**Kick-off: shadow ring for pyranometers**

Weather services and solar-plant operators ask us for a stand that shades a pyranometer from the direct sun, so that it reads only the diffuse light of the sky. We want a shadow ring that an observer sets by hand, since many sites have no spare power. We expect to sell 200 a year.

**What it must fit**
- Platform: three M8 bolts, 120 degrees apart on a 170 mm circle. The base must stay inside a 300 mm circle. Platforms can be 2 degrees out of level.
- Sensor: up to 1 kg, with two M5 screws either 46 or 65 mm apart. The detector stands about 64 mm above the mounting face, under an inner dome 30 mm across.
- Neighbouring instruments: no more than 600 mm wide, east to west.

**What it must do**
- Work at any latitude from 0 to 90 degrees, in either hemisphere, all year.
- Keep the inner dome in full shadow from sunrise to sunset, with at least two days between settings.
- Hide no more than 12 degrees of sky across the shadow band. That angle may vary by no more than 1 degree over the year, so that one correction serves.
- Let the observer set latitude and season to within 1 degree by eye.
- Allow the seasonal setting without tools. The ring must not drop when its fastening is eased.
- Hold its settings in gusts of 35 m/s.
- Live outdoors from -40 to +80 °C, in sun and rain.

**Mass and money**
- No more than 4 kg without sensor and platform bolts, because it is carried up masts and ladders.
- Factory cost of 400 euros at most, with no more than 3,000 euros of tooling in total.

Processes and suppliers are open.

# The design

**How wide a shadow, how large a ring**

I start at the dome. The sun's declination moves by up to 0.4 degrees a day, which shifts the shadow 238 × tan 0.4° = 1.7 mm at a ring radius of 238 mm. Half the shadow must cover 15 mm of dome, 1.1 mm lost to the width of the sun's disc and 3.3 mm for two days: 19.4 mm. At 44 mm wide the ring would leave 2.6 mm, or 0.6 degrees, for setting errors, and the two scales alone take that up. I make it 48 mm wide, so 24 mm a side, which leaves 4.6 mm. Seen from the detector it hides 2 × atan(24/238) = 11.5 degrees, or 11.3 once its inner edges are rounded.

A ring at the 600 mm limit would cover more dome for the same angle, but ring, cross bar and wind load all grow, and the 4 kg would be nearly used up. I stay at 476 mm inside and 516 mm outside.

To follow the season the ring slides along the earth's axis by 248 mm (its middle radius) times the tangent of the declination: 108 mm at the solstices. I give it 110 mm each way.

A plain 2 mm band is the cheapest section. At the solstice, though, it is seen obliquely and hides only 9.8 degrees, a change of 1.7. With two outward rims, 20 mm deep overall, the hidden angle is 10.7 degrees there. The rims also stiffen the hoop, so the ring is a channel.

**Keeping the detector on the axis**

The ring's axis must pass through the detector at every latitude. Fixed wedges for each latitude would be simple, but would need different parts for each site. Instead one cross bar, lying east to west on a column, carries everything that tilts: an arm for the sensor and two sliding bars for the ring. One clamp sets the latitude.

The sensor must stay level while the arm tilts, so it sits on an arc whose centre is the detector. The arc slides through 90 degrees on a curved rib of the arm. A centred sensor's weight passes through that centre and does not try to turn the arc. The observer sets the latitude on the arc, turns the cross bar until the sensor is level, and clamps.

The sliding bars are 450 mm over their outsides and pass inside the ring, 60 mm to the side of its axis away from the noon sun. Their outer corners lie at √(225² + 75²) = 237.2 mm from the axis, 0.8 mm inside the ring. The detector stands 172 mm up the arm, so that with the ring at its lowest there is still about 23 mm between knobs and ring for fingers.

Column height follows from the pole overhead and the ring at its lowest. The sliding bars then reach 235 mm below the cross bar. With the cross bar 240 mm above the base plate, and so 265 mm above the platform, 30 mm remains.

**Wind on the ring**

At 35 m/s the pressure is about 766 Pa. On both sides of the hoop, 2 × 0.516 × 0.048 m², with a drag factor of 1.3, that gives 49 N. The ring's centre can be 288 mm from the cross bar, so the moment there is 14 Nm.

Flat sliding bars, clamped against flat bar ends, would have to hold this by friction. A hand-tight M6 knob gives about 1 Nm / (0.2 × 6 mm) = 830 N. At a friction of 0.15 and a 10 mm mean radius that is 1.2 Nm a side, far too little. So each bar has a ridge with 45 degree flanks, drawn into a notch in the cross bar's end. The flanks take the moment: over about 24 mm of notch, 830 N / 2 × 24 mm gives 10 Nm a side, against 7. Friction only has to stop sliding. At 0.15 the flanks alone give 830 × 1.41 × 0.15 = 176 N a side, against 61 N of wind and ring weight together.

The latitude clamp is a slit in the column closed by an M5 screw. At 4 Nm it pulls about 4 kN, and 2 × 0.15 × 4000 N × 15 mm = 18 Nm, against about 15 Nm of wind and weight.

**A ring that stays up when the knob is eased**

A plain knob would let go at once, and one on two disc springs, with 0.9 mm of travel together, past nine tenths of a turn. Under each I put six in series, with 2.7 mm of travel. One and a half turns are 1.5 mm, and I estimate that they still press with about 110 N. The washer faces alone then hold 2 × 110 × 0.15 = 33 N, against 12 N of sliding weight. A steel washer carries the springs and bridges the 8 mm slot; a nylon one beneath it protects the black film.

**Materials and processes for 200 a year**

The tooling limit rules out castings and press tools. A simple extrusion die may fit within it, once priced, and only the ring needs one: 6063-T6 channel, rolled to a hoop, butt welded over a backing strip and drilled in a jig. The weld lies behind one bracket, whose rivets bridge it.

Column, arm, arc and sliding bars are milled from 6061-T6 flat bar, and the cross bar is turned from round bar. Base and sensor plate are laser cut from 5052-H32, as are the two 2.5 mm brackets, which are then bent. One sliding bar serves left and right, with a scale on both edges, which saves a second part. Everything aluminium is anodised; ring, brackets and sliding bars are black. Clamped and sliding fits are aluminium on aluminium, so they keep their play from -40 to +80 °C.

A solid column would weigh 0.43 kg more and take the stand to about 4.0 kg, so it gets two windows.

I buy the stainless screws, knobs, washers, disc springs, dowel, rivets and a 12 mm bubble level.

**Putting it together**

The level is bonded into the base, the three levelling screws run in, and the column is screwed on from below. The arm goes on the cross bar with retaining compound and a dowel, and the pair slides through the column's bore; then comes the clamp screw. Arc and sensor plate are joined and screwed to the arm. Sliding bars, washers, springs and knobs follow. The brackets are riveted to the finished ring, which is lowered over the sliding bars and held by four M5 screws.

**Against the brief**

- Platform and sensor fit: met. Three 10 × 20 mm slots on 170 mm, a 250 mm base, hole pairs at 46 and 65 mm, and the detector's place 63.5 mm above the plate.
- Out of level: met. A foot can extend 10 mm more with full thread, over 172.5 mm: 3.3 degrees.
- Width: met, 516 mm.
- Latitude and season: met, 0 to 90 degrees and ±110 mm. For the other hemisphere the column is turned round on the base.
- Shadow: to be tested with the scales set to the nearest mark, and not met with each a full degree out. By calculation the 30 mm dome stays shaded for 4.7 days with perfect setting. For two days, the instructions have the ring set for the next day's sun, which halves the 3.3 mm: (24 − 19.4 + 1.7) / 238 gives 1.5 degrees for all errors. With both scales set to the nearest mark (0.6 together) and the sensor level to half a degree, that leaves 0.4 for a ring out of square. At this diameter, allowing 1 degree on each scale would mean hiding more than 12. That stays open: a larger ring has to be worked out within 600 mm and 4 kg, or the buyer asked which limit gives way. A 50 mm outer dome would have its edges lit; that is the price of hiding little sky.
- Hidden angle: met, 10.7 to 11.3 degrees.
- Setting by eye: met. One degree of latitude is 1.8 mm on the arc, and 1 mm of slide is 0.23 degrees. The scales have no numerals, and the stage has no level of its own: the observer needs the sensor's bubble or a loose level.
- No tools, no drop: the springs' grip is to be tested. With the knobs one and a half turns slack it is 33 N by estimate, against 12 N of sliding weight. Past 2.7 turns the springs are free and the ring can drop, so the knobs need a stop before that, which isn't in the model yet.
- Wind: to be tested, brackets and latitude clamp first. The stand must be bolted down. At worst, 49 N acts 553 mm above the platform, and the feet's tipping line is 57.5 mm from the centre. Less the stand's weight, that needs about 145 N a bolt. With the usual 1.5 against tipping, it is (1.5 × 49 × 553 − 35 × 57.5) / (3 × 57.5) = 224, so the fitting instructions ask for a spring of 230 N on each bolt. The 49 N leaves out the sensor and sliding bars; clamp and bolt springs have to be recalculated with their share.
- Climate: to be tested. The nylon may creep, and then little more than the springs' 140 N is left of the knob's 830 until the next setting: 1.7 Nm a side, against the wind's 7. A washer that keeps its thickness has to take its place.
- Mass: met, 3.6 kg. The base weighs 0.78 kg, cross bar 0.79, ring 0.67, sliding bars 0.50, column 0.34 and the rest about 0.5.
- Factory cost and tooling: not costed.

Two more points are unsettled. In summer the sliding bars rise above the detector's horizon and hide some low sky; how much must be calculated, as one correction has to serve all year. And the ring is only as square as its brackets are bent: their drawings need a tolerance that keeps it within the 0.4 degrees.

**Before release**

The model below has the 48 mm ring and six disc springs under each knob. It still lacks the knobs' stop and the washer that replaces the nylon one, and the open points above have to be settled. Then a trial stand has to go through the tests, and factory cost and tooling have to be worked out.

design.py (build123d, millimetres) builds the pieces and their assembly, and ends with product, the parts list, where each made piece names the folder of its shop programs. Its other words: bodies: what moves as one, the first standing still; joins: how the copies of a body hold; joints: a tree, each at 0 in the pose drawn; holds_by: the pair that keeps a setting, or hand, or load; flexible: thin and springy; stops: copies that meet at the end of a range; order: each copy with the way it comes from, and how far; show: about six seconds of the product at work; stands: false if it is held, hung or bolted down; mounted: what a wall, door or bench holds; comes_out: pulls right out; carries: the load of its use; yearly: how many are made in a year; spec: the ratings, loads, sizes and flows of such a product.

FILE: design.py
"""Shadow ring for a pyranometer: a levelled stand whose ring is tilted for the latitude and slid for the season."""
from math import radians, sqrt, tan

from build123d import *


# Settings
LATITUDE = 52
SEASON = 85  # the ring's height over its equinox place
STROKE = 110  # each way

# Threads: pitch and clearance hole
M5, M6 = 5, 6
PITCH = {M5: 0.8, M6: 1}
CLEAR = {M5: 5.5, M6: 6.6}
SINK = 2.24  # ISO 10642 head, times the thread
TAP_RUNOUT = 3.5  # the tap drill goes so much deeper than the thread

# Base plate
BASE_D, BASE_T = 250, 6
BOLT_CIRCLE, BOLT_SLOT_L, BOLT_SLOT_W = 170, 20, 10  # for three M8 hold-down bolts
FEET_CIRCLE, FOOT_L, FOOT_OUT = 230, 35, 19
LEVEL_Y, LEVEL_D, LEVEL_POCKET = -58, 12, 12.2
LEVEL_H = 4.5
FOOT_SCREW_PITCH, FOOT_SCREW_L, FOOT_THREAD = 25, 16, 12.5

# Column
COLUMN_W, COLUMN_T, COLUMN_H = 40, 30, 240  # height from the foot to the bore
BORE, BORE_CHAMFER = 30, 0.5
WINDOW_W, WINDOW_L, WINDOW_DROPS = 30, 94, (71.5, 173.5)
SLIT_W = 4
CLAMP_DROP, CLAMP_SEAT_D = 20, 9.5
CLAMP_SEAT_DEPTH, CLAMP_SCREW_L = 5.5, 30

# Sliding bar
SPAN = 450  # over both sliding bars
SLIDE_W, SLIDE_T, SLIDE_SLOT_W = 30, 15, 8
RIDGE_W, RIDGE_H = 12, 5.5  # flanks at 45 degrees
LAND_W, RELIEF_W, RELIEF_DEPTH = 9.8, 6, 0.8  # inside the bracket the ridge's corners clear the bends
RING_SCREW_PITCH = 20
BUTTON_SCREW_L = 14
SLIDE_SLOT_L = 2 * STROKE + M6  # its ends meet the thumbscrew
RIDGE_X = SPAN / 2 - SLIDE_T
SHOULDER_Z = SLIDE_T - RIDGE_H
BEVEL_H = (SLIDE_W - RIDGE_W) / 2

# Cross bar
BAR_L = 430
SEAT_D = BORE - 0.06  # inside arm and column; it turns in the open clamp
BAR_D = BORE - 0.2  # either side of the seat, so that both slide on freely
NOTCH_DEPTH, NOTCH_R = 6.5, 5  # deeper than the ridge and round at the root
THUMB_THREAD = 27
PIN_D, PIN_L, PIN_DEPTH = 5, 20, 16  # the dowel that keys the arm to the notches, and its hole in the bar
NOTCH_MOUTH = RIDGE_W + 2 * (BAR_L / 2 - RIDGE_X)

# Tilt arc; its centre is the sensor's detector, on the ring's axis
DETECTOR_UP, DETECTOR_OFF = 172, -60  # from the cross bar, along and across the arm
ARC_IN, ARC_R, ARC_OUT, ARC_T = 80, 90, 102, 10
HORN_DROP, SEAT_DROP, HORN_R, SEAT_R = 50, 68.5, 5, 3
ARC_SWEEP, ARC_SLOT_W = 90, CLEAR[M5]
GROOVE_W, GROOVE_DEPTH = 12, 3  # flanks at 45 degrees
PLATE_THREAD = 10.5

# Sensor arm
ARM_W, ARM_T, ARM_L, ARM_CORNER_R = 40, 15, 146, 2
ARM_WINDOW_W, ARM_WINDOW_R, ARM_WINDOW_CORNER_R = 30, 112, 3
GUIDE_GAP = 0.5  # only the rib's flanks bear
HEAD_T = ARM_T - ARC_T - GUIDE_GAP
RIB_W = GROOVE_W + 2 * GUIDE_GAP
STEP_R = ARC_OUT + 0.2  # the arc's rim runs clear of the step that carries the index line
DETECTOR = Vector(DETECTOR_UP, DETECTOR_OFF)
INDEX_ANGLE = 180 - ARC_SWEEP / 2
STAGE_SCREW = DETECTOR + Vector(ARC_R, 0).rotate(Axis.Z, INDEX_ANGLE)

# Sensor plate
PLATE_D, PLATE_T = 80, 5
SENSOR_PITCHES = (46, 65)  # the M5 hole pairs of usual pyranometers
SENSOR_HOLE_MOUTH = 7
PLATE_SCREW_PITCH = 40
PLATE_SCREW_L = 14
ARC_X = -COLUMN_T / 2 - ARM_T
PIN_X = ARC_X + ARM_T / 2
PLATE_SCREWS = [(ARC_X + ARC_T / 2, side * PLATE_SCREW_PITCH / 2) for side in (-1, 1)]

# Ring and brackets
RING_ID, RING_OD, RING_W = 476, 516, 48
WALL, RING_CORNER_R, RIM_TIP_R = 2, 2, 0.5
SHEET, BEND_R = 2.5, 2.5  # the brackets' gauge, for a hand's force on the ring
RIVET_D = 4
RIVET_HOLE, RIVET_PLAY_HOLE = 4.2, 4.5  # at the blind end, and under the head
RIVET_ANGLES, WALL_RIVET_Z, RIM_RIVET_R = (4, 22), 7, 250
SEAM_ANGLE = sum(RIVET_ANGLES) / 2  # the hoop's weld lies behind the right bracket, whose rivets bridge it
BACKING_L, BACKING_W = 32, 12  # the strip behind that weld
PINCH = 0.1  # the bracket's V is tight on the bar's bevels, which set the ring square
CROWN_W = RIDGE_W - PINCH + SHEET * tan(radians(45 / 2))  # at the middle of the sheet
FOOT_END, TAB_W, TAB_END_R, BRACKET_CORNER_R = 11, 16.5, 256, 1.5
FOOT_R = sqrt((RING_ID / 2) ** 2 - FOOT_END**2)  # the flat foot is a chord of the ring
WALL_GRIP, RIM_GRIP = RING_ID / 2 + WALL - FOOT_R + SHEET, WALL + SHEET
BRACKET_BOTTOM, BRACKET_TOP = -RING_W / 2 + BEND_R, RING_W / 2
SLIDE_TOP = DETECTOR_UP + BRACKET_TOP
BEVEL_L = BRACKET_TOP - BRACKET_BOTTOM

# Scales: V grooves of 90 degrees; length of every n-th tick
TICK_DEPTH = 0.2
SLIDE_TICKS = {50: SHOULDER_Z, 10: 7, 5: 4, 1: 2.5}  # cut through the black film, so they show bright
ARC_TICKS = {10: 6, 5: 4, 1: 2}
BAR_INDEX_L, ARM_INDEX_L = 6, 12

# Thumbscrew and washers
THUMB_D, THUMB_H, THUMB_FLUTES = 24, 13, 20
THUMB_COLLAR_D, THUMB_COLLAR_H, THUMB_L, WASHER_T = 16, 2, 35, 1
# A steel washer seats the disc springs and spreads the knob's force over a nylon one of its size, either side of the slot
WIDE_ID, WIDE_OD, WIDE_T = 6.4, 18, 1.6  # ISO 7093 M6
# Six disc springs in series under each knob, in pairs with small ends together: one and a half turns slack they still press with 110 N and keep the ring up
DISC_OD, DISC_ID, DISC_T, DISC_FREE, DISCS = 12.5, 6.2, 0.35, 0.8, 6  # drawn pressed flat by the tight knob

UP = (Align.CENTER, Align.CENTER, Align.MIN)
DOWN = (Align.CENTER, Align.CENTER, Align.MAX)


def tapped_hole(d, depth):
    """A blind thread at each current location, with its tap drill beyond."""
    Hole(d / 2, depth)
    Hole((d - PITCH[d]) / 2, depth + TAP_RUNOUT)


def tick(length):
    """An engraved line from the origin along +X, in the face z = 0."""
    with BuildPart() as line:
        with BuildSketch(Plane.YZ):
            Rectangle(TICK_DEPTH * sqrt(2), TICK_DEPTH * sqrt(2), rotation=45)
        extrude(amount=length)
    return line.part


def tick_length(ticks, n):
    return next(length for every, length in ticks.items() if n % every == 0)


def make_base_plate():
    with BuildPart() as base:
        with BuildSketch():
            Circle(BASE_D / 2)
            with PolarLocations(BOLT_CIRCLE / 2, 3, 90):
                SlotOverall(BOLT_SLOT_L, BOLT_SLOT_W, mode=Mode.SUBTRACT)
        extrude(amount=BASE_T)
        with PolarLocations(FEET_CIRCLE / 2, 3, 90):
            Hole(M6 / 2)
        with Locations((0, LEVEL_Y, BASE_T)):
            Hole(LEVEL_POCKET / 2, LEVEL_H)
        with Locations(-Plane.XY), GridLocations(0, FOOT_SCREW_PITCH, 1, 2):
            CounterSinkHole(CLEAR[M6] / 2, SINK * M6 / 2, counter_sink_angle=90)
    return base.part


def column_outline():
    with BuildSketch() as outline:
        Circle(COLUMN_W / 2)
        Rectangle(COLUMN_H, COLUMN_W, align=(Align.MAX, Align.CENTER))
    return outline.sketch


def make_column():
    """The origin is on the bore, and the foot lies toward -X."""
    with BuildPart() as column:
        with BuildSketch():
            add(column_outline())
            with Locations([(-drop, 0) for drop in WINDOW_DROPS]):
                SlotOverall(WINDOW_L, WINDOW_W, mode=Mode.SUBTRACT)
            Circle(BORE / 2, mode=Mode.SUBTRACT)
        extrude(amount=COLUMN_T)
        chamfer([e for e in column.edges().filter_by(GeomType.CIRCLE) if e.is_closed], BORE_CHAMFER)
        Box(WINDOW_DROPS[0], SLIT_W, COLUMN_T, align=(Align.MAX, Align.CENTER, Align.MIN), mode=Mode.SUBTRACT)
        # The clamp screw is free in the near cheek and threads into the far one
        with Locations(Plane((-CLAMP_DROP, -COLUMN_W / 2, COLUMN_T / 2), z_dir=(0, -1, 0))):
            CounterBoreHole(CLEAR[M5] / 2, CLAMP_SEAT_D / 2, CLAMP_SEAT_DEPTH, COLUMN_W / 2)
            Hole(M5 / 2)
        with Locations([Plane((-COLUMN_H, side * FOOT_SCREW_PITCH / 2, COLUMN_T / 2), z_dir=(-1, 0, 0)) for side in (-1, 1)]):
            tapped_hole(M6, FOOT_THREAD)
    return column.part


def make_cross_bar():
    """Along X; the notches run along Z."""
    with BuildPart() as bar:
        Cylinder(BAR_D / 2, BAR_L, rotation=(0, 90, 0))
        chamfer(bar.edges().filter_by(GeomType.CIRCLE), BORE_CHAMFER)
        with BuildSketch(Plane.YZ.offset(ARC_X)):
            Circle(SEAT_D / 2)
        extrude(amount=ARM_T + COLUMN_T)
        with BuildSketch() as notches:
            with PolarLocations(BAR_L / 2, 2):
                Trapezoid(NOTCH_MOUTH, NOTCH_DEPTH, 45, rotation=90, align=(Align.CENTER, Align.MIN))
            fillet([v for v in notches.vertices() if abs(v.X) < BAR_L / 2 - 1], NOTCH_R)
        extrude(amount=BAR_D, both=True, mode=Mode.SUBTRACT)
        with Locations(Plane.YZ.offset(BAR_L / 2), (-Plane.YZ).offset(BAR_L / 2)):
            tapped_hole(M6, THUMB_THREAD)
        with Locations(Plane((PIN_X, BAR_D / 2, 0), z_dir=(0, 1, 0))):
            Hole(PIN_D / 2, PIN_DEPTH)
        for end in (-1, 1):
            with Locations([Plane((end * BAR_L / 2, side * BAR_D / 2, 0), (-end, 0, 0), (0, side, 0)) for side in (-1, 1)]):
                add(tick(BAR_INDEX_L), mode=Mode.SUBTRACT)
    return bar.part


def arm_outline(top_r):
    """The arm, cut off by a circle about the detector."""
    with BuildSketch() as outline:
        Circle(ARM_W / 2)
        Rectangle(ARM_L, ARM_W, align=(Align.MIN, Align.CENTER))
        with Locations(DETECTOR):
            Circle(top_r, mode=Mode.SUBTRACT)
        fillet([v for v in outline.vertices() if v.X > ARM_W], ARM_CORNER_R)
    return outline.sketch


def arm_window():
    with BuildSketch() as window:
        Rectangle(ARM_L, ARM_WINDOW_W, align=(Align.MIN, Align.CENTER))
        with Locations(Rot(Z=180)):
            Circle(ARM_W / 2, mode=Mode.SUBTRACT)
        with Locations(DETECTOR):
            Circle(ARM_WINDOW_R, mode=Mode.SUBTRACT)
        fillet(window.vertices(), ARM_WINDOW_CORNER_R)
    return window.sketch


def make_sensor_arm():
    """The origin is on the bore, the head lies toward +X and its rib faces +Z."""
    with BuildPart() as arm:
        with BuildSketch(Plane(DETECTOR, (1, 0, 0), (0, -1, 0))):
            with Locations((ARC_R, HEAD_T)):
                Trapezoid(RIB_W, GROOVE_DEPTH, 45, align=(Align.CENTER, Align.MIN))
        revolve(axis=Axis(DETECTOR, (0, 0, 1)))
        extrude(arm_outline(ARC_IN), ARM_T, mode=Mode.INTERSECT)
        extrude(arm_outline(ARC_IN), HEAD_T)
        extrude(arm_outline(STEP_R), ARM_T)
        extrude(arm_window(), ARM_T, mode=Mode.SUBTRACT)
        Hole(BORE / 2)
        chamfer([e for e in arm.edges().filter_by(GeomType.CIRCLE) if e.is_closed], BORE_CHAMFER)
        with Locations(STAGE_SCREW):
            Hole(M5 / 2)
        with Locations(Plane((0, ARM_W / 2, ARM_T / 2), z_dir=(0, 1, 0))):
            Hole(PIN_D / 2, ARM_W / 2)  # for the dowel
        with Locations(DETECTOR + (0, 0, ARM_T)), PolarLocations(STEP_R - 1, 1, INDEX_ANGLE):
            add(tick(ARM_INDEX_L + 1), mode=Mode.SUBTRACT)
    return arm.part


def arc_outline():
    with BuildSketch() as outline:
        Circle(ARC_IN)
        with Locations((0, -SEAT_DROP)):
            Rectangle(2 * ARC_OUT, ARC_OUT, align=(Align.CENTER, Align.MAX), mode=Mode.SUBTRACT)
        hollow = outline.sketch
        Circle(ARC_OUT)
        add(hollow, mode=Mode.SUBTRACT)
        with Locations((0, -HORN_DROP)):
            Rectangle(2 * ARC_OUT, ARC_OUT, align=(Align.CENTER, Align.MAX), mode=Mode.INTERSECT)
        corners = outline.vertices().sort_by(Axis.X)
        fillet([corners[0], corners[-1]], HORN_R)
        fillet(corners[1:-1], SEAT_R)
    return outline.sketch


def arc_slot():
    sweep = ARC_SWEEP - (ARC_SLOT_W - M5) / radians(ARC_R)  # its ends meet the stage screw
    with BuildSketch() as slot:
        SlotArc(Edge.make_circle(ARC_R, start_angle=270 - sweep / 2, end_angle=270 + sweep / 2), ARC_SLOT_W)
    return slot.sketch


def make_tilt_arc():
    """The origin is the detector, the scale faces -Z and the groove +Z."""
    with BuildPart() as arc:
        extrude(arc_outline(), ARC_T)
        with BuildSketch(Plane.XZ):
            with Locations((ARC_R, ARC_T)):
                Trapezoid(GROOVE_W, GROOVE_DEPTH, 45, rotation=180, align=(Align.CENTER, Align.MIN))
        revolve(axis=Axis.Z, mode=Mode.SUBTRACT)
        extrude(arc_slot(), ARC_T, dir=(0, 0, 1), mode=Mode.SUBTRACT)
        with Locations([Plane((y, -SEAT_DROP, ARC_T / 2), z_dir=(0, 1, 0)) for _, y in PLATE_SCREWS]):
            tapped_hole(M5, PLATE_THREAD)
        scale = [Rot(Z=90 - ARC_SWEEP / 2 + n) * Pos(X=-ARC_OUT) * tick(tick_length(ARC_TICKS, n)) for n in range(ARC_SWEEP + 1)]
        add(scale, mode=Mode.SUBTRACT)
    return arc.part


def make_sensor_plate():
    with BuildPart() as plate:
        Cylinder(PLATE_D / 2, PLATE_T, align=DOWN)
        for pitch in SENSOR_PITCHES:
            with GridLocations(0, pitch, 1, 2):
                CounterSinkHole(CLEAR[M5] / 2, SENSOR_HOLE_MOUTH / 2, counter_sink_angle=90)
        with Locations(PLATE_SCREWS):
            CounterSinkHole(CLEAR[M5] / 2, SINK * M5 / 2, counter_sink_angle=90)
    return plate.part


def slide_outline():
    with BuildSketch() as outline:
        with Locations((-STROKE, 0)):
            Circle(SLIDE_W / 2)
            Rectangle(STROKE + SLIDE_TOP, SLIDE_W, align=(Align.MIN, Align.CENTER))
    return outline.sketch


def make_sliding_bar():
    """The origin is the scale's zero, the ring's end lies toward +X and the ridge faces +Z."""
    with BuildPart() as slide:
        with BuildSketch(Plane.YZ):
            Rectangle(SLIDE_W, SHOULDER_Z, align=(Align.CENTER, Align.MIN))
            with Locations((0, SLIDE_T)):
                Trapezoid(RIDGE_W + 2 * RIDGE_H, RIDGE_H, 45, align=(Align.CENTER, Align.MAX))
        extrude(amount=SLIDE_TOP, both=True)
        extrude(slide_outline(), SLIDE_T, mode=Mode.INTERSECT)
        # Inside the bracket the flanks run on to the edges.
        with BuildSketch(Plane.YZ.offset(SLIDE_TOP)):
            with Locations((0, SLIDE_T)), GridLocations(SLIDE_W, 0, 2, 1):
                Rectangle(BEVEL_H * sqrt(2), BEVEL_H * sqrt(2), rotation=45)
        extrude(amount=-BEVEL_L, mode=Mode.SUBTRACT)
        with Locations((SLIDE_TOP - BEVEL_L, 0, SLIDE_T)), GridLocations(0, SLIDE_W, 1, 2):
            Cone(0, BEVEL_H, BEVEL_H, align=DOWN, mode=Mode.SUBTRACT)  # the cutter's run-out
        with BuildSketch(Plane.XY.offset(SLIDE_T)):
            with Locations((SLIDE_TOP, 0)), GridLocations(0, LAND_W + RELIEF_W, 1, 2):
                SlotCenterToCenter(2 * BEVEL_L, RELIEF_W)
        extrude(amount=-RELIEF_DEPTH, mode=Mode.SUBTRACT)
        with BuildSketch():
            SlotOverall(SLIDE_SLOT_L, SLIDE_SLOT_W)
        extrude(amount=SLIDE_T, mode=Mode.SUBTRACT)
        with Locations((DETECTOR_UP, 0)), GridLocations(RING_SCREW_PITCH, 0, 2, 1):
            Hole(M5 / 2)
        # One piece serves left and right, so the rear edge has a scale too
        add([Plane((n, side * SLIDE_W / 2, SHOULDER_Z), (0, 0, -1), (0, side, 0)) * tick(tick_length(SLIDE_TICKS, n))
             for n in range(-STROKE, STROKE + 1) for side in (-1, 1)], mode=Mode.SUBTRACT)
    return slide.part


def ring_section():
    """X is the radius."""
    with BuildSketch() as section:
        with Locations((RING_ID / 2, 0)):
            Rectangle((RING_OD - RING_ID) / 2, RING_W, align=(Align.MIN, Align.CENTER))
        fillet(section.vertices().group_by(Axis.X)[0], RING_CORNER_R + WALL)
        with Locations((RING_ID / 2 + WALL, 0)):
            RectangleRounded(RING_W, RING_W - 2 * WALL, RING_CORNER_R, align=(Align.MIN, Align.CENTER), mode=Mode.SUBTRACT)
        fillet(section.vertices().group_by(Axis.X)[-1], RIM_TIP_R)
    return section.sketch


def wall_seats(hand):
    """Where a bracket's wall rivets have their heads, on the ring's outside: hand is 1 on the right, -1 on the left."""
    return [Rot(Z=90 - hand * (90 - angle)) * Pos(RING_ID / 2 + WALL, 0, WALL_RIVET_Z) * Rot(Y=90) for angle in RIVET_ANGLES]


def rim_seats(hand):
    """Where its rim rivets have their heads, under the tabs."""
    return [Rot(Z=90 - hand * (90 - angle)) * Pos(RIM_RIVET_R, 0, -RING_W / 2 - SHEET) * Rot(X=180) for angle in RIVET_ANGLES]


def make_shadow_ring():
    """A channel rolled to a hoop; its butt weld is dressed flush."""
    with BuildPart() as ring:
        with BuildSketch(Plane.XZ):
            add(ring_section())
        revolve(axis=Axis.Z)
        with Locations(wall_seats(1) + wall_seats(-1)):
            Hole(RIVET_PLAY_HOLE / 2, WALL_GRIP)
        with Locations(rim_seats(1) + rim_seats(-1)):
            Hole(RIVET_HOLE / 2, RIM_GRIP)
    return ring.part


def make_backing_strip():
    """It lies in the ring's channel, across the seam, and carries the weld's root."""
    with BuildPart() as strip:
        with BuildSketch():
            RectangleRounded(BACKING_L, BACKING_W, BRACKET_CORNER_R)
        extrude(amount=SHEET)
    return strip.part


def bracket_corners():
    """The middle of the right bracket's sheet, in the ring's plane: foot, flank, crown, flank, foot."""
    halves = []
    for way, angle in zip((-1, 1), RIVET_ANGLES):
        crown = Vector(RIDGE_X - SHEET / 2, -DETECTOR_OFF + way * CROWN_W / 2)
        flank, outward = Vector(1, way), Vector(1, 0).rotate(Axis.Z, angle)
        knee = crown + flank * ((FOOT_R - SHEET / 2 - crown.dot(outward)) / flank.dot(outward))
        toe = Vector(FOOT_R - SHEET / 2, way * FOOT_END).rotate(Axis.Z, angle)
        halves.append([crown, knee, toe])
    return halves[0][::-1] + halves[1]


def make_right_bracket():
    """The origin is the ring's centre."""
    with BuildPart() as bracket:
        with BuildSketch(Plane.XY.offset(BRACKET_BOTTOM)):
            with BuildLine():
                FilletPolyline(bracket_corners(), radius=BEND_R + SHEET / 2)
            trace(line_width=SHEET)
        extrude(amount=BRACKET_TOP - BRACKET_BOTTOM, dir=(0, 0, 1))
        for way, angle in zip((-1, 1), RIVET_ANGLES):
            with BuildSketch(Plane.XZ.rotated((0, 0, angle)).offset(-way * (FOOT_END - TAB_W / 2))):
                with BuildLine():
                    x, z = FOOT_R - SHEET / 2, -RING_W / 2 - SHEET / 2
                    FilletPolyline((x, 0), (x, z), (TAB_END_R, z), radius=BEND_R + SHEET / 2)
                trace(line_width=SHEET)
            extrude(amount=TAB_W / 2, both=True)
            outward = Axis((0, 0, 0), Vector(1, 0).rotate(Axis.Z, angle))
            tab_corners = bracket.edges().filter_by(Axis.Z).filter_by_position(outward, TAB_END_R - 1, TAB_END_R + 1)
            foot_corner = bracket.edges().filter_by(outward).group_by(Axis.Z)[-1].sort_by(Axis.Y, reverse=way > 0)[0]
            fillet([*tab_corners, foot_corner], BRACKET_CORNER_R)
        with Locations(wall_seats(1)):
            Hole(RIVET_HOLE / 2, WALL_GRIP)
        with Locations(rim_seats(1)):
            Hole(RIVET_PLAY_HOLE / 2, SHEET)
        with Locations(crown_seats(1)):
            Hole(CLEAR[M5] / 2, SHEET)
    return bracket.part


def make_left_bracket():
    return mirror(make_right_bracket(), Plane.YZ)


def crown_seats(hand):
    """Where the heads of a bracket's two screws bear."""
    return [Pos(hand * (RIDGE_X - SHEET), -DETECTOR_OFF, side * RING_SCREW_PITCH / 2) * Rot(Y=-hand * 90) for side in (-1, 1)]


def hex_key(across, top, depth):
    """The socket of a screw whose top face is at this height."""
    with BuildPart() as key:
        with BuildSketch(Plane.XY.offset(top)):
            RegularPolygon(across / 2, 6, major_radius=False)
        extrude(amount=-depth)
    return key.part


def make_set_screw(d, length):
    """ISO 4026."""
    with BuildPart() as screw:
        Cylinder(d / 2, length, align=DOWN)
        chamfer(screw.edges().sort_by(Axis.Z)[0], 0.6)
        add(hex_key(d / 2, 0, d / 2), mode=Mode.SUBTRACT)
    return screw.part


def make_countersunk_screw(d, length):
    """ISO 10642."""
    with BuildPart() as screw:
        Cylinder(d / 2, length, align=DOWN)
        Cone(d / 2, SINK * d / 2, (SINK - 1) * d / 2, align=DOWN)
        add(hex_key(d - 2, 0, 0.4 * d), mode=Mode.SUBTRACT)
    return screw.part

def make_clamp_screw():
    """ISO 4762 M5."""
    with BuildPart() as screw:
        Cylinder(8.5 / 2, 5, align=UP)
        chamfer(screw.edges().sort_by(Axis.Z)[-1], 0.4)
        Cylinder(M5 / 2, CLAMP_SCREW_L, align=DOWN)
        add(hex_key(4, 5, 2.75), mode=Mode.SUBTRACT)
    return screw.part


def make_button_screw():
    """ISO 7380 M5."""
    with BuildPart() as screw:
        with BuildSketch(Plane.XZ):
            with BuildLine():
                Polyline((1.9, 2.75), (0, 2.75), (0, 0), (4.75, 0), (4.75, 0.4))
                RadiusArc((4.75, 0.4), (1.9, 2.75), -5)
            make_face()
        revolve(axis=Axis.Z)
        Cylinder(M5 / 2, BUTTON_SCREW_L, align=DOWN)
        add(hex_key(3, 2.75, 2), mode=Mode.SUBTRACT)
    return screw.part

def make_thumbscrew():
    with BuildPart() as screw:
        with BuildSketch(Plane.XZ):
            with BuildLine():
                rim = (THUMB_D / 2 - 1, THUMB_H - 1.5)
                Polyline((0, THUMB_H), (0, 0), (THUMB_COLLAR_D / 2, 0), (THUMB_COLLAR_D / 2, THUMB_COLLAR_H),
                         (THUMB_D / 2, THUMB_COLLAR_H + 1), (THUMB_D / 2, THUMB_H - 2.5), rim)
                TangentArc((0, THUMB_H), rim, tangent=(1, 0))
            make_face()
        revolve(axis=Axis.Z)
        with PolarLocations(THUMB_D / 2 + 0.5, THUMB_FLUTES):
            Cylinder(1.3, THUMB_H, align=UP, mode=Mode.SUBTRACT)
        Cylinder(M6 / 2, THUMB_L, align=DOWN)
    return screw.part


def make_dowel():
    """ISO 2338."""
    with BuildPart() as pin:
        Cylinder(PIN_D / 2, PIN_L, align=UP)
        chamfer(pin.edges().filter_by(GeomType.CIRCLE), 0.5)
    return pin.part


def make_washer(bore, outside, thickness=WASHER_T):
    with BuildPart() as washer:
        Cylinder(outside / 2, thickness, align=UP)
        Hole(bore / 2)
    return washer.part


def make_rivet(grip):
    """A blind rivet as set: domed head on z = 0, swollen end behind the grip."""
    # The stub of its stainless mandrel stays in the bore and is left out
    with BuildPart() as rivet:
        Cylinder(RIVET_D, 1.5, align=UP)
        fillet(rivet.edges().sort_by(Axis.Z)[-1], 1.3)
        with Locations((0, 0, -grip)):
            Cylinder(0.85 * RIVET_D, 2.5, align=DOWN)
        fillet(rivet.edges().sort_by(Axis.Z)[0], 1.5)
        Cylinder(RIVET_D / 2, grip, align=DOWN)
        Hole(0.3 * RIVET_D)
    return rivet.part


def make_bubble_level():
    with BuildPart() as level:
        Cylinder(LEVEL_D / 2, LEVEL_H, align=DOWN)
        Hole(LEVEL_D / 2 - 1, 0.5)  # the window lies inside a rim
        with Locations((0, 0, -0.5)):
            Torus(LEVEL_D / 4, 0.2, mode=Mode.SUBTRACT)  # the circle that the bubble is read by
    return level.part


# Places
BASE_TOP = FOOT_OUT + BASE_T
PIVOT = Pos(Z=BASE_TOP + COLUMN_H)
TILTED = PIVOT * Rot(X=LATITUDE - 90)  # z points at the celestial pole
UPRIGHT = Plane(x_dir=(0, 0, 1), z_dir=(-1, 0, 0), origin=(0, 0, 0)).location  # stands a flat piece on end
COLUMN = PIVOT * Pos(X=COLUMN_T / 2) * UPRIGHT
ARM = TILTED * Pos(X=-COLUMN_T / 2) * UPRIGHT
STAGE = Pos((TILTED * Pos(0, DETECTOR_OFF, DETECTOR_UP)).position)
PLATE = STAGE * Pos(Z=PLATE_T - SEAT_DROP)
FEET = [Pos(Z=FOOT_L) * at for at in PolarLocations(FEET_CIRCLE / 2, 3, 90)]
RING = TILTED * Pos(0, DETECTOR_OFF, DETECTOR_UP + SEASON)
SEAM = RING * Rot(Z=SEAM_ANGLE) * Pos(X=RING_ID / 2 + WALL) * Rot(Y=90)
BAR_ENDS = [TILTED * Rot(Z=turn) * Pos(X=SPAN / 2) for turn in (0, 180)]
WALL_RIVETS = [RING * seat for hand in (1, -1) for seat in wall_seats(hand)]
RIM_RIVETS = [RING * seat for hand in (1, -1) for seat in rim_seats(hand)]

if __name__ == "__main__":
    sliding_bar, button_screw, thumbscrew = make_sliding_bar(), make_button_screw(), make_thumbscrew()
    wide_washer = make_washer(WIDE_ID, WIDE_OD, WIDE_T)
    assembly = Compound(children=[
        Pos(Z=FOOT_OUT) * make_base_plate(),  # Base plate-1
        *[foot * make_set_screw(M6, FOOT_L) for foot in FEET],  # Levelling screw
        Pos(0, LEVEL_Y, BASE_TOP) * make_bubble_level(),  # Bubble level-1
        COLUMN * make_column(),  # Column-1
        *[Pos(0, side * FOOT_SCREW_PITCH / 2, FOOT_OUT) * Rot(X=180) * make_countersunk_screw(M6, FOOT_SCREW_L) for side in (-1, 1)],  # Foot screw
        PIVOT * Pos(0, CLAMP_SEAT_DEPTH - COLUMN_W / 2, -CLAMP_DROP) * Rot(X=90) * make_clamp_screw(),  # Clamp screw-1
        TILTED * make_cross_bar(),  # Cross bar-1
        ARM * make_sensor_arm(),  # Sensor arm-1
        TILTED * Pos(PIN_X, ARM_W / 2) * Rot(X=90) * make_dowel(),  # Arm pin-1
        STAGE * Pos(X=ARC_X) * Plane.YZ.location * make_tilt_arc(),  # Tilt arc-1
        ARM * Pos(STAGE_SCREW) * Pos(Z=ARM_T) * make_washer(5.3, 10),  # Stage washer-1
        ARM * Pos(STAGE_SCREW) * Pos(Z=ARM_T + WASHER_T) * button_screw,  # Stage screw-1
        PLATE * make_sensor_plate(),  # Sensor plate-1
        *[PLATE * Pos(at) * make_countersunk_screw(M5, PLATE_SCREW_L) for at in PLATE_SCREWS],  # Plate screw
        *[end * Pos(Z=SEASON) * UPRIGHT * sliding_bar for end in BAR_ENDS],  # Sliding bar
        *[end * Rot(Y=90) * wide_washer for end in BAR_ENDS],  # Plastic washer
        *[end * Rot(Y=90) * Pos(Z=WIDE_T) * wide_washer for end in BAR_ENDS],  # Seat washer
        *[end * Rot(Y=90) * Pos(Z=2 * WIDE_T + n * DISC_T) * make_washer(DISC_ID, DISC_OD, DISC_T) for n in range(DISCS) for end in BAR_ENDS],  # Disc spring
        *[end * Rot(Y=90) * Pos(Z=2 * WIDE_T + DISCS * DISC_T) * thumbscrew for end in BAR_ENDS],  # Thumbscrew
        RING * make_shadow_ring(),  # Shadow ring-1
        SEAM * make_backing_strip(),  # Backing strip-1
        RING * make_right_bracket(),  # Right bracket-1
        RING * make_left_bracket(),  # Left bracket-1
        *[seat * make_rivet(WALL_GRIP) for seat in WALL_RIVETS],  # Wall rivet
        *[seat * make_rivet(RIM_GRIP) for seat in RIM_RIVETS],  # Rim rivet
        *[RING * seat * button_screw for hand in (1, -1) for seat in crown_seats(hand)],  # Ring screw
    ])


def copies(name, count):
    return [f"{name}-{n + 1}" for n in range(count)]


def way(place, *vector):
    """A direction of a placed piece, in the product's frame."""
    return list((place * Pos(*vector)).position - place.position)


def rivet_steps(name, seats):
    return [{"put": [copy], "from": way(seat, 0, 0, 1), "travel": 15} for copy, seat in zip(copies(name, 4), seats)]


POLE = way(TILTED, 0, 0, 1)
NATURAL, BLACK = "anodised aluminium", "black anodised aluminium"
A4 = {"material": "stainless steel 316", "finish": "stainless steel"}
RIVET = {"bought": "black aluminium blind rivet 4 x 8", "set": True, "material": "aluminium AlMg3.5", "finish": BLACK, "grams": 0.7}
# Latitudes 0 to 90 take -52 to 38 of the swing. It ends where the sensor plate meets the column;
# a wide platform meets the ring sooner, by the season's setting
SWING = [-128, 179]
FOOT_RANGE = [mm * 360 / PITCH[M6] for mm in (FOOT_OUT - FOOT_L, BASE_TOP)]  # until it leaves the base, either way
STAGE_RANGE = [LATITUDE - ARC_SWEEP, LATITUDE]
SEASON_RANGE = [-STROKE - SEASON, STROKE - SEASON]

product = {
    "name": "Shadow ring for a pyranometer",
    "yearly": 200,
    "pieces": {
        "Base plate": {"folder": "base_plate", "material": "aluminium 5052-H32", "finish": NATURAL},
        "Column": {"folder": "column", "material": "aluminium 6061-T6", "finish": NATURAL},
        "Cross bar": {"folder": "cross_bar", "material": "aluminium 6061-T6", "finish": NATURAL},
        "Sensor arm": {"folder": "sensor_arm", "material": "aluminium 6061-T6", "finish": NATURAL},
        "Tilt arc": {"folder": "tilt_arc", "material": "aluminium 6061-T6", "finish": NATURAL},
        "Sensor plate": {"folder": "sensor_plate", "material": "aluminium 5052-H32", "finish": NATURAL},
        "Sliding bar": {"folder": "sliding_bar", "material": "aluminium 6061-T6", "finish": BLACK},
        "Shadow ring": {"folder": "shadow_ring", "material": "aluminium 6063-T6", "finish": BLACK},
        "Backing strip": {"folder": "backing_strip", "material": "aluminium 5052-H32", "finish": BLACK},
        "Right bracket": {"folder": "right_bracket", "material": "aluminium 5052-H32", "finish": BLACK},
        "Left bracket": {"folder": "left_bracket", "material": "aluminium 5052-H32", "finish": BLACK},
        "Levelling screw": {"bought": f"ISO4026 M6x{FOOT_L}", **A4},
        "Foot screw": {"bought": f"ISO10642 M6x{FOOT_SCREW_L}", **A4},
        "Clamp screw": {"bought": f"ISO4762 M5x{CLAMP_SCREW_L}", **A4},
        "Arm pin": {"bought": f"ISO2338 {PIN_D}x{PIN_L}", **A4},
        "Stage screw": {"bought": f"ISO7380 M5x{BUTTON_SCREW_L}", **A4},
        "Stage washer": {"bought": "ISO7089 M5", **A4},
        "Plate screw": {"bought": f"ISO10642 M5x{PLATE_SCREW_L}", **A4},
        "Ring screw": {"bought": f"ISO7380 M5x{BUTTON_SCREW_L}", **A4, "finish": "blackened stainless steel"},
        "Thumbscrew": {"bought": f"fluted stainless thumbscrew M6 x {THUMB_L}, head {THUMB_D} x {THUMB_H}", **A4, "grams": 44,
                       "threads": [{"male": True, "d": M6, "pitch": PITCH[M6], "from": [0, 0, 0], "to": [0, 0, -THUMB_L]}]},
        "Plastic washer": {"bought": f"plastic washer M6, {WIDE_ID} x {WIDE_OD} x {WIDE_T}, wide, nylon", "material": "PA6", "finish": "black plastic", "grams": 0.4},
        "Seat washer": {"bought": f"large washer ISO7093 M6, {WIDE_OD} x {WIDE_T}, stainless A4, 200 HV", **A4, "grams": 2.8},
        "Disc spring": {"bought": f"stainless disc spring DIN 2093 C, {DISC_OD} x {DISC_ID} x {DISC_T}, free height {DISC_FREE}, 140 N",
                        "material": "stainless spring steel 301", "finish": "stainless steel", "grams": 0.25, "flexible": True},
        "Bubble level": {"bought": f"circular bubble level {LEVEL_D} x {LEVEL_H}, glass vial", "material": "glass", "finish": "#d5e6b0 plastic", "grams": 1},
        "Wall rivet": RIVET,
        "Rim rivet": RIVET,
    },
    "bodies": {
        "stand": ["Base plate-1", "Column-1"],
        **{f"foot {n}": [f"Levelling screw-{n}"] for n in (1, 2, 3)},
        # The clamp screw, stage screw and thumbscrews are slackened for each setting; they are listed tight
        "cradle": ["Cross bar-1", "Sensor arm-1", "Arm pin-1", "Stage screw-1", "Stage washer-1",
                   *copies("Thumbscrew", 2), *copies("Plastic washer", 2), *copies("Seat washer", 2), *copies("Disc spring", 2 * DISCS)],
        "stage": ["Tilt arc-1", "Sensor plate-1", *copies("Plate screw", 2)],
        "ring": ["Shadow ring-1", "Backing strip-1", "Right bracket-1", "Left bracket-1",
                 *copies("Sliding bar", 2), *copies("Ring screw", 4), *copies("Wall rivet", 4), *copies("Rim rivet", 4)],
    },
    "joins": [
        ["Bubble level-1", "Base plate-1", "glue"],
        ["Arm pin-1", "Cross bar-1", "press"],
        ["Arm pin-1", "Sensor arm-1", "press"],
        ["Sensor arm-1", "Cross bar-1", "glue"],  # retaining compound takes up the hub's play
        ["Backing strip-1", "Shadow ring-1", "weld"],  # TIG, filler 5356: the hoop's ends are butted all round the section, and the strip is sealed
    ],
    "joints": [
        # In use a foot stays on the platform and the base rises on it
        *[{"name": f"level {n}", "type": "screw", "on": "stand", "moves": f"foot {n}", "at": list(foot.position), "axis": [0, 0, 1],
           "pitch": PITCH[M6], "range": FOOT_RANGE, "comes_out": True} for n, foot in enumerate(FEET, 1)],
        # While the clamp is open the cross bar can also slide; the hand keeps the arm against the column
        {"name": "latitude", "type": "hinge", "on": "stand", "moves": "cradle", "at": list(PIVOT.position), "axis": [1, 0, 0],
         "range": SWING, "holds_by": ["Column-1", "Cross bar-1"]},
        {"name": "sensor tilt", "type": "hinge", "on": "cradle", "moves": "stage", "at": list((STAGE * Pos(X=ARC_X + ARC_T)).position), "axis": [1, 0, 0],
         "range": STAGE_RANGE, "holds_by": ["Tilt arc-1", "Sensor arm-1"]},
        {"name": "season", "type": "slide", "on": "cradle", "moves": "ring", "at": list(PIVOT.position), "axis": POLE,
         "range": SEASON_RANGE, "holds_by": ["Sliding bar-1", "Cross bar-1"]},
    ],
    "stops": [
        *[{"joint": "latitude", "at": end, "between": ["Sensor plate-1", "Column-1"]} for end in SWING],
        *[{"joint": "sensor tilt", "at": end, "between": ["Tilt arc-1", "Stage screw-1"]} for end in STAGE_RANGE],
        *[{"joint": "season", "at": end, "between": ["Sliding bar-1", "Thumbscrew-1"]} for end in SEASON_RANGE],
    ],
    "order": [
        {"put": ["Base plate-1"]},
        {"put": ["Bubble level-1"], "from": [0, 0, 1], "travel": 10},
        {"put": copies("Levelling screw", 3), "from": [0, 0, 1], "travel": 30},
        {"put": ["Column-1"], "from": [0, 0, 1], "travel": 20},
        {"put": copies("Foot screw", 2), "from": [0, 0, -1], "travel": 40},
        {"group": "cradle", "steps": [
            {"put": ["Cross bar-1"]},
            {"put": ["Sensor arm-1"], "from": [-1, 0, 0], "travel": BAR_L / 2},
            {"put": ["Arm pin-1"], "from": way(TILTED, 0, 1, 0), "travel": 25}]},
        {"put": ["@cradle"], "from": [-1, 0, 0], "travel": BAR_L / 2 + COLUMN_T},
        {"put": ["Clamp screw-1"], "from": [0, -1, 0], "travel": 45},
        {"group": "stage", "steps": [
            {"put": ["Tilt arc-1"]},
            {"put": ["Sensor plate-1"], "from": [0, 0, 1], "travel": 30},
            {"put": copies("Plate screw", 2), "from": [0, 0, 1], "travel": 20}]},
        {"put": ["@stage"], "from": [-1, 0, 0], "travel": 80},
        {"put": ["Stage washer-1"], "from": [-1, 0, 0], "travel": 15},
        {"put": ["Stage screw-1"], "from": [-1, 0, 0], "travel": 30},
        *[{"put": [copy], "from": [(-1) ** n, 0, 0], "travel": 45}
          for name, count in (("Sliding bar", 2), ("Plastic washer", 2), ("Seat washer", 2), ("Disc spring", 2 * DISCS), ("Thumbscrew", 2))
          for n, copy in enumerate(copies(name, count))],
        {"group": "ring", "steps": [
            {"put": ["Shadow ring-1"]},
            {"put": ["Backing strip-1"], "from": way(SEAM, 0, 0, 1), "travel": 25},
            {"put": ["Right bracket-1", "Left bracket-1"], "from": way(TILTED, 0, 0, -1), "travel": 50},
            *rivet_steps("Wall rivet", WALL_RIVETS),
            *rivet_steps("Rim rivet", RIM_RIVETS)]},
        {"put": ["@ring"], "from": POLE, "travel": 60},
        {"put": ["Ring screw-1", "Ring screw-2"], "from": [-1, 0, 0], "travel": 20},
        {"put": ["Ring screw-3", "Ring screw-4"], "from": [1, 0, 0], "travel": 20},
    ],
    "show": [
        {"move": {"sensor tilt": 27}, "seconds": 1},
        {"move": {"latitude": -27}, "seconds": 1},
        {"move": {"season": SEASON_RANGE[0]}, "seconds": 1.5},
        {"move": {"season": SEASON_RANGE[1]}, "seconds": 1.5},
        {"move": {"latitude": 0, "sensor tilt": 0, "season": 0}, "seconds": 1.5},
    ],
    "stands": False,
    # On site, three M8 bolts through the slots, with springs of 230 N each, pull the base onto its feet; they are left out
    "mounted": ["Base plate-1"],
    "carries": [{"on": ["Sensor plate-1"], "newtons": 10}],  # the pyranometer
    "spec": {
        "size": [RING_OD, None, None],
        "mates": [["Base plate-1", f"PCD {BOLT_CIRCLE}"], *[["Sensor plate-1", f"holes {pitch}"] for pitch in SENSOR_PITCHES]],
        "loads": [{"on": "Shadow ring-1", "newtons": 49, "way": [0, 1, 0]}],  # wind of 35 m/s
    },
}
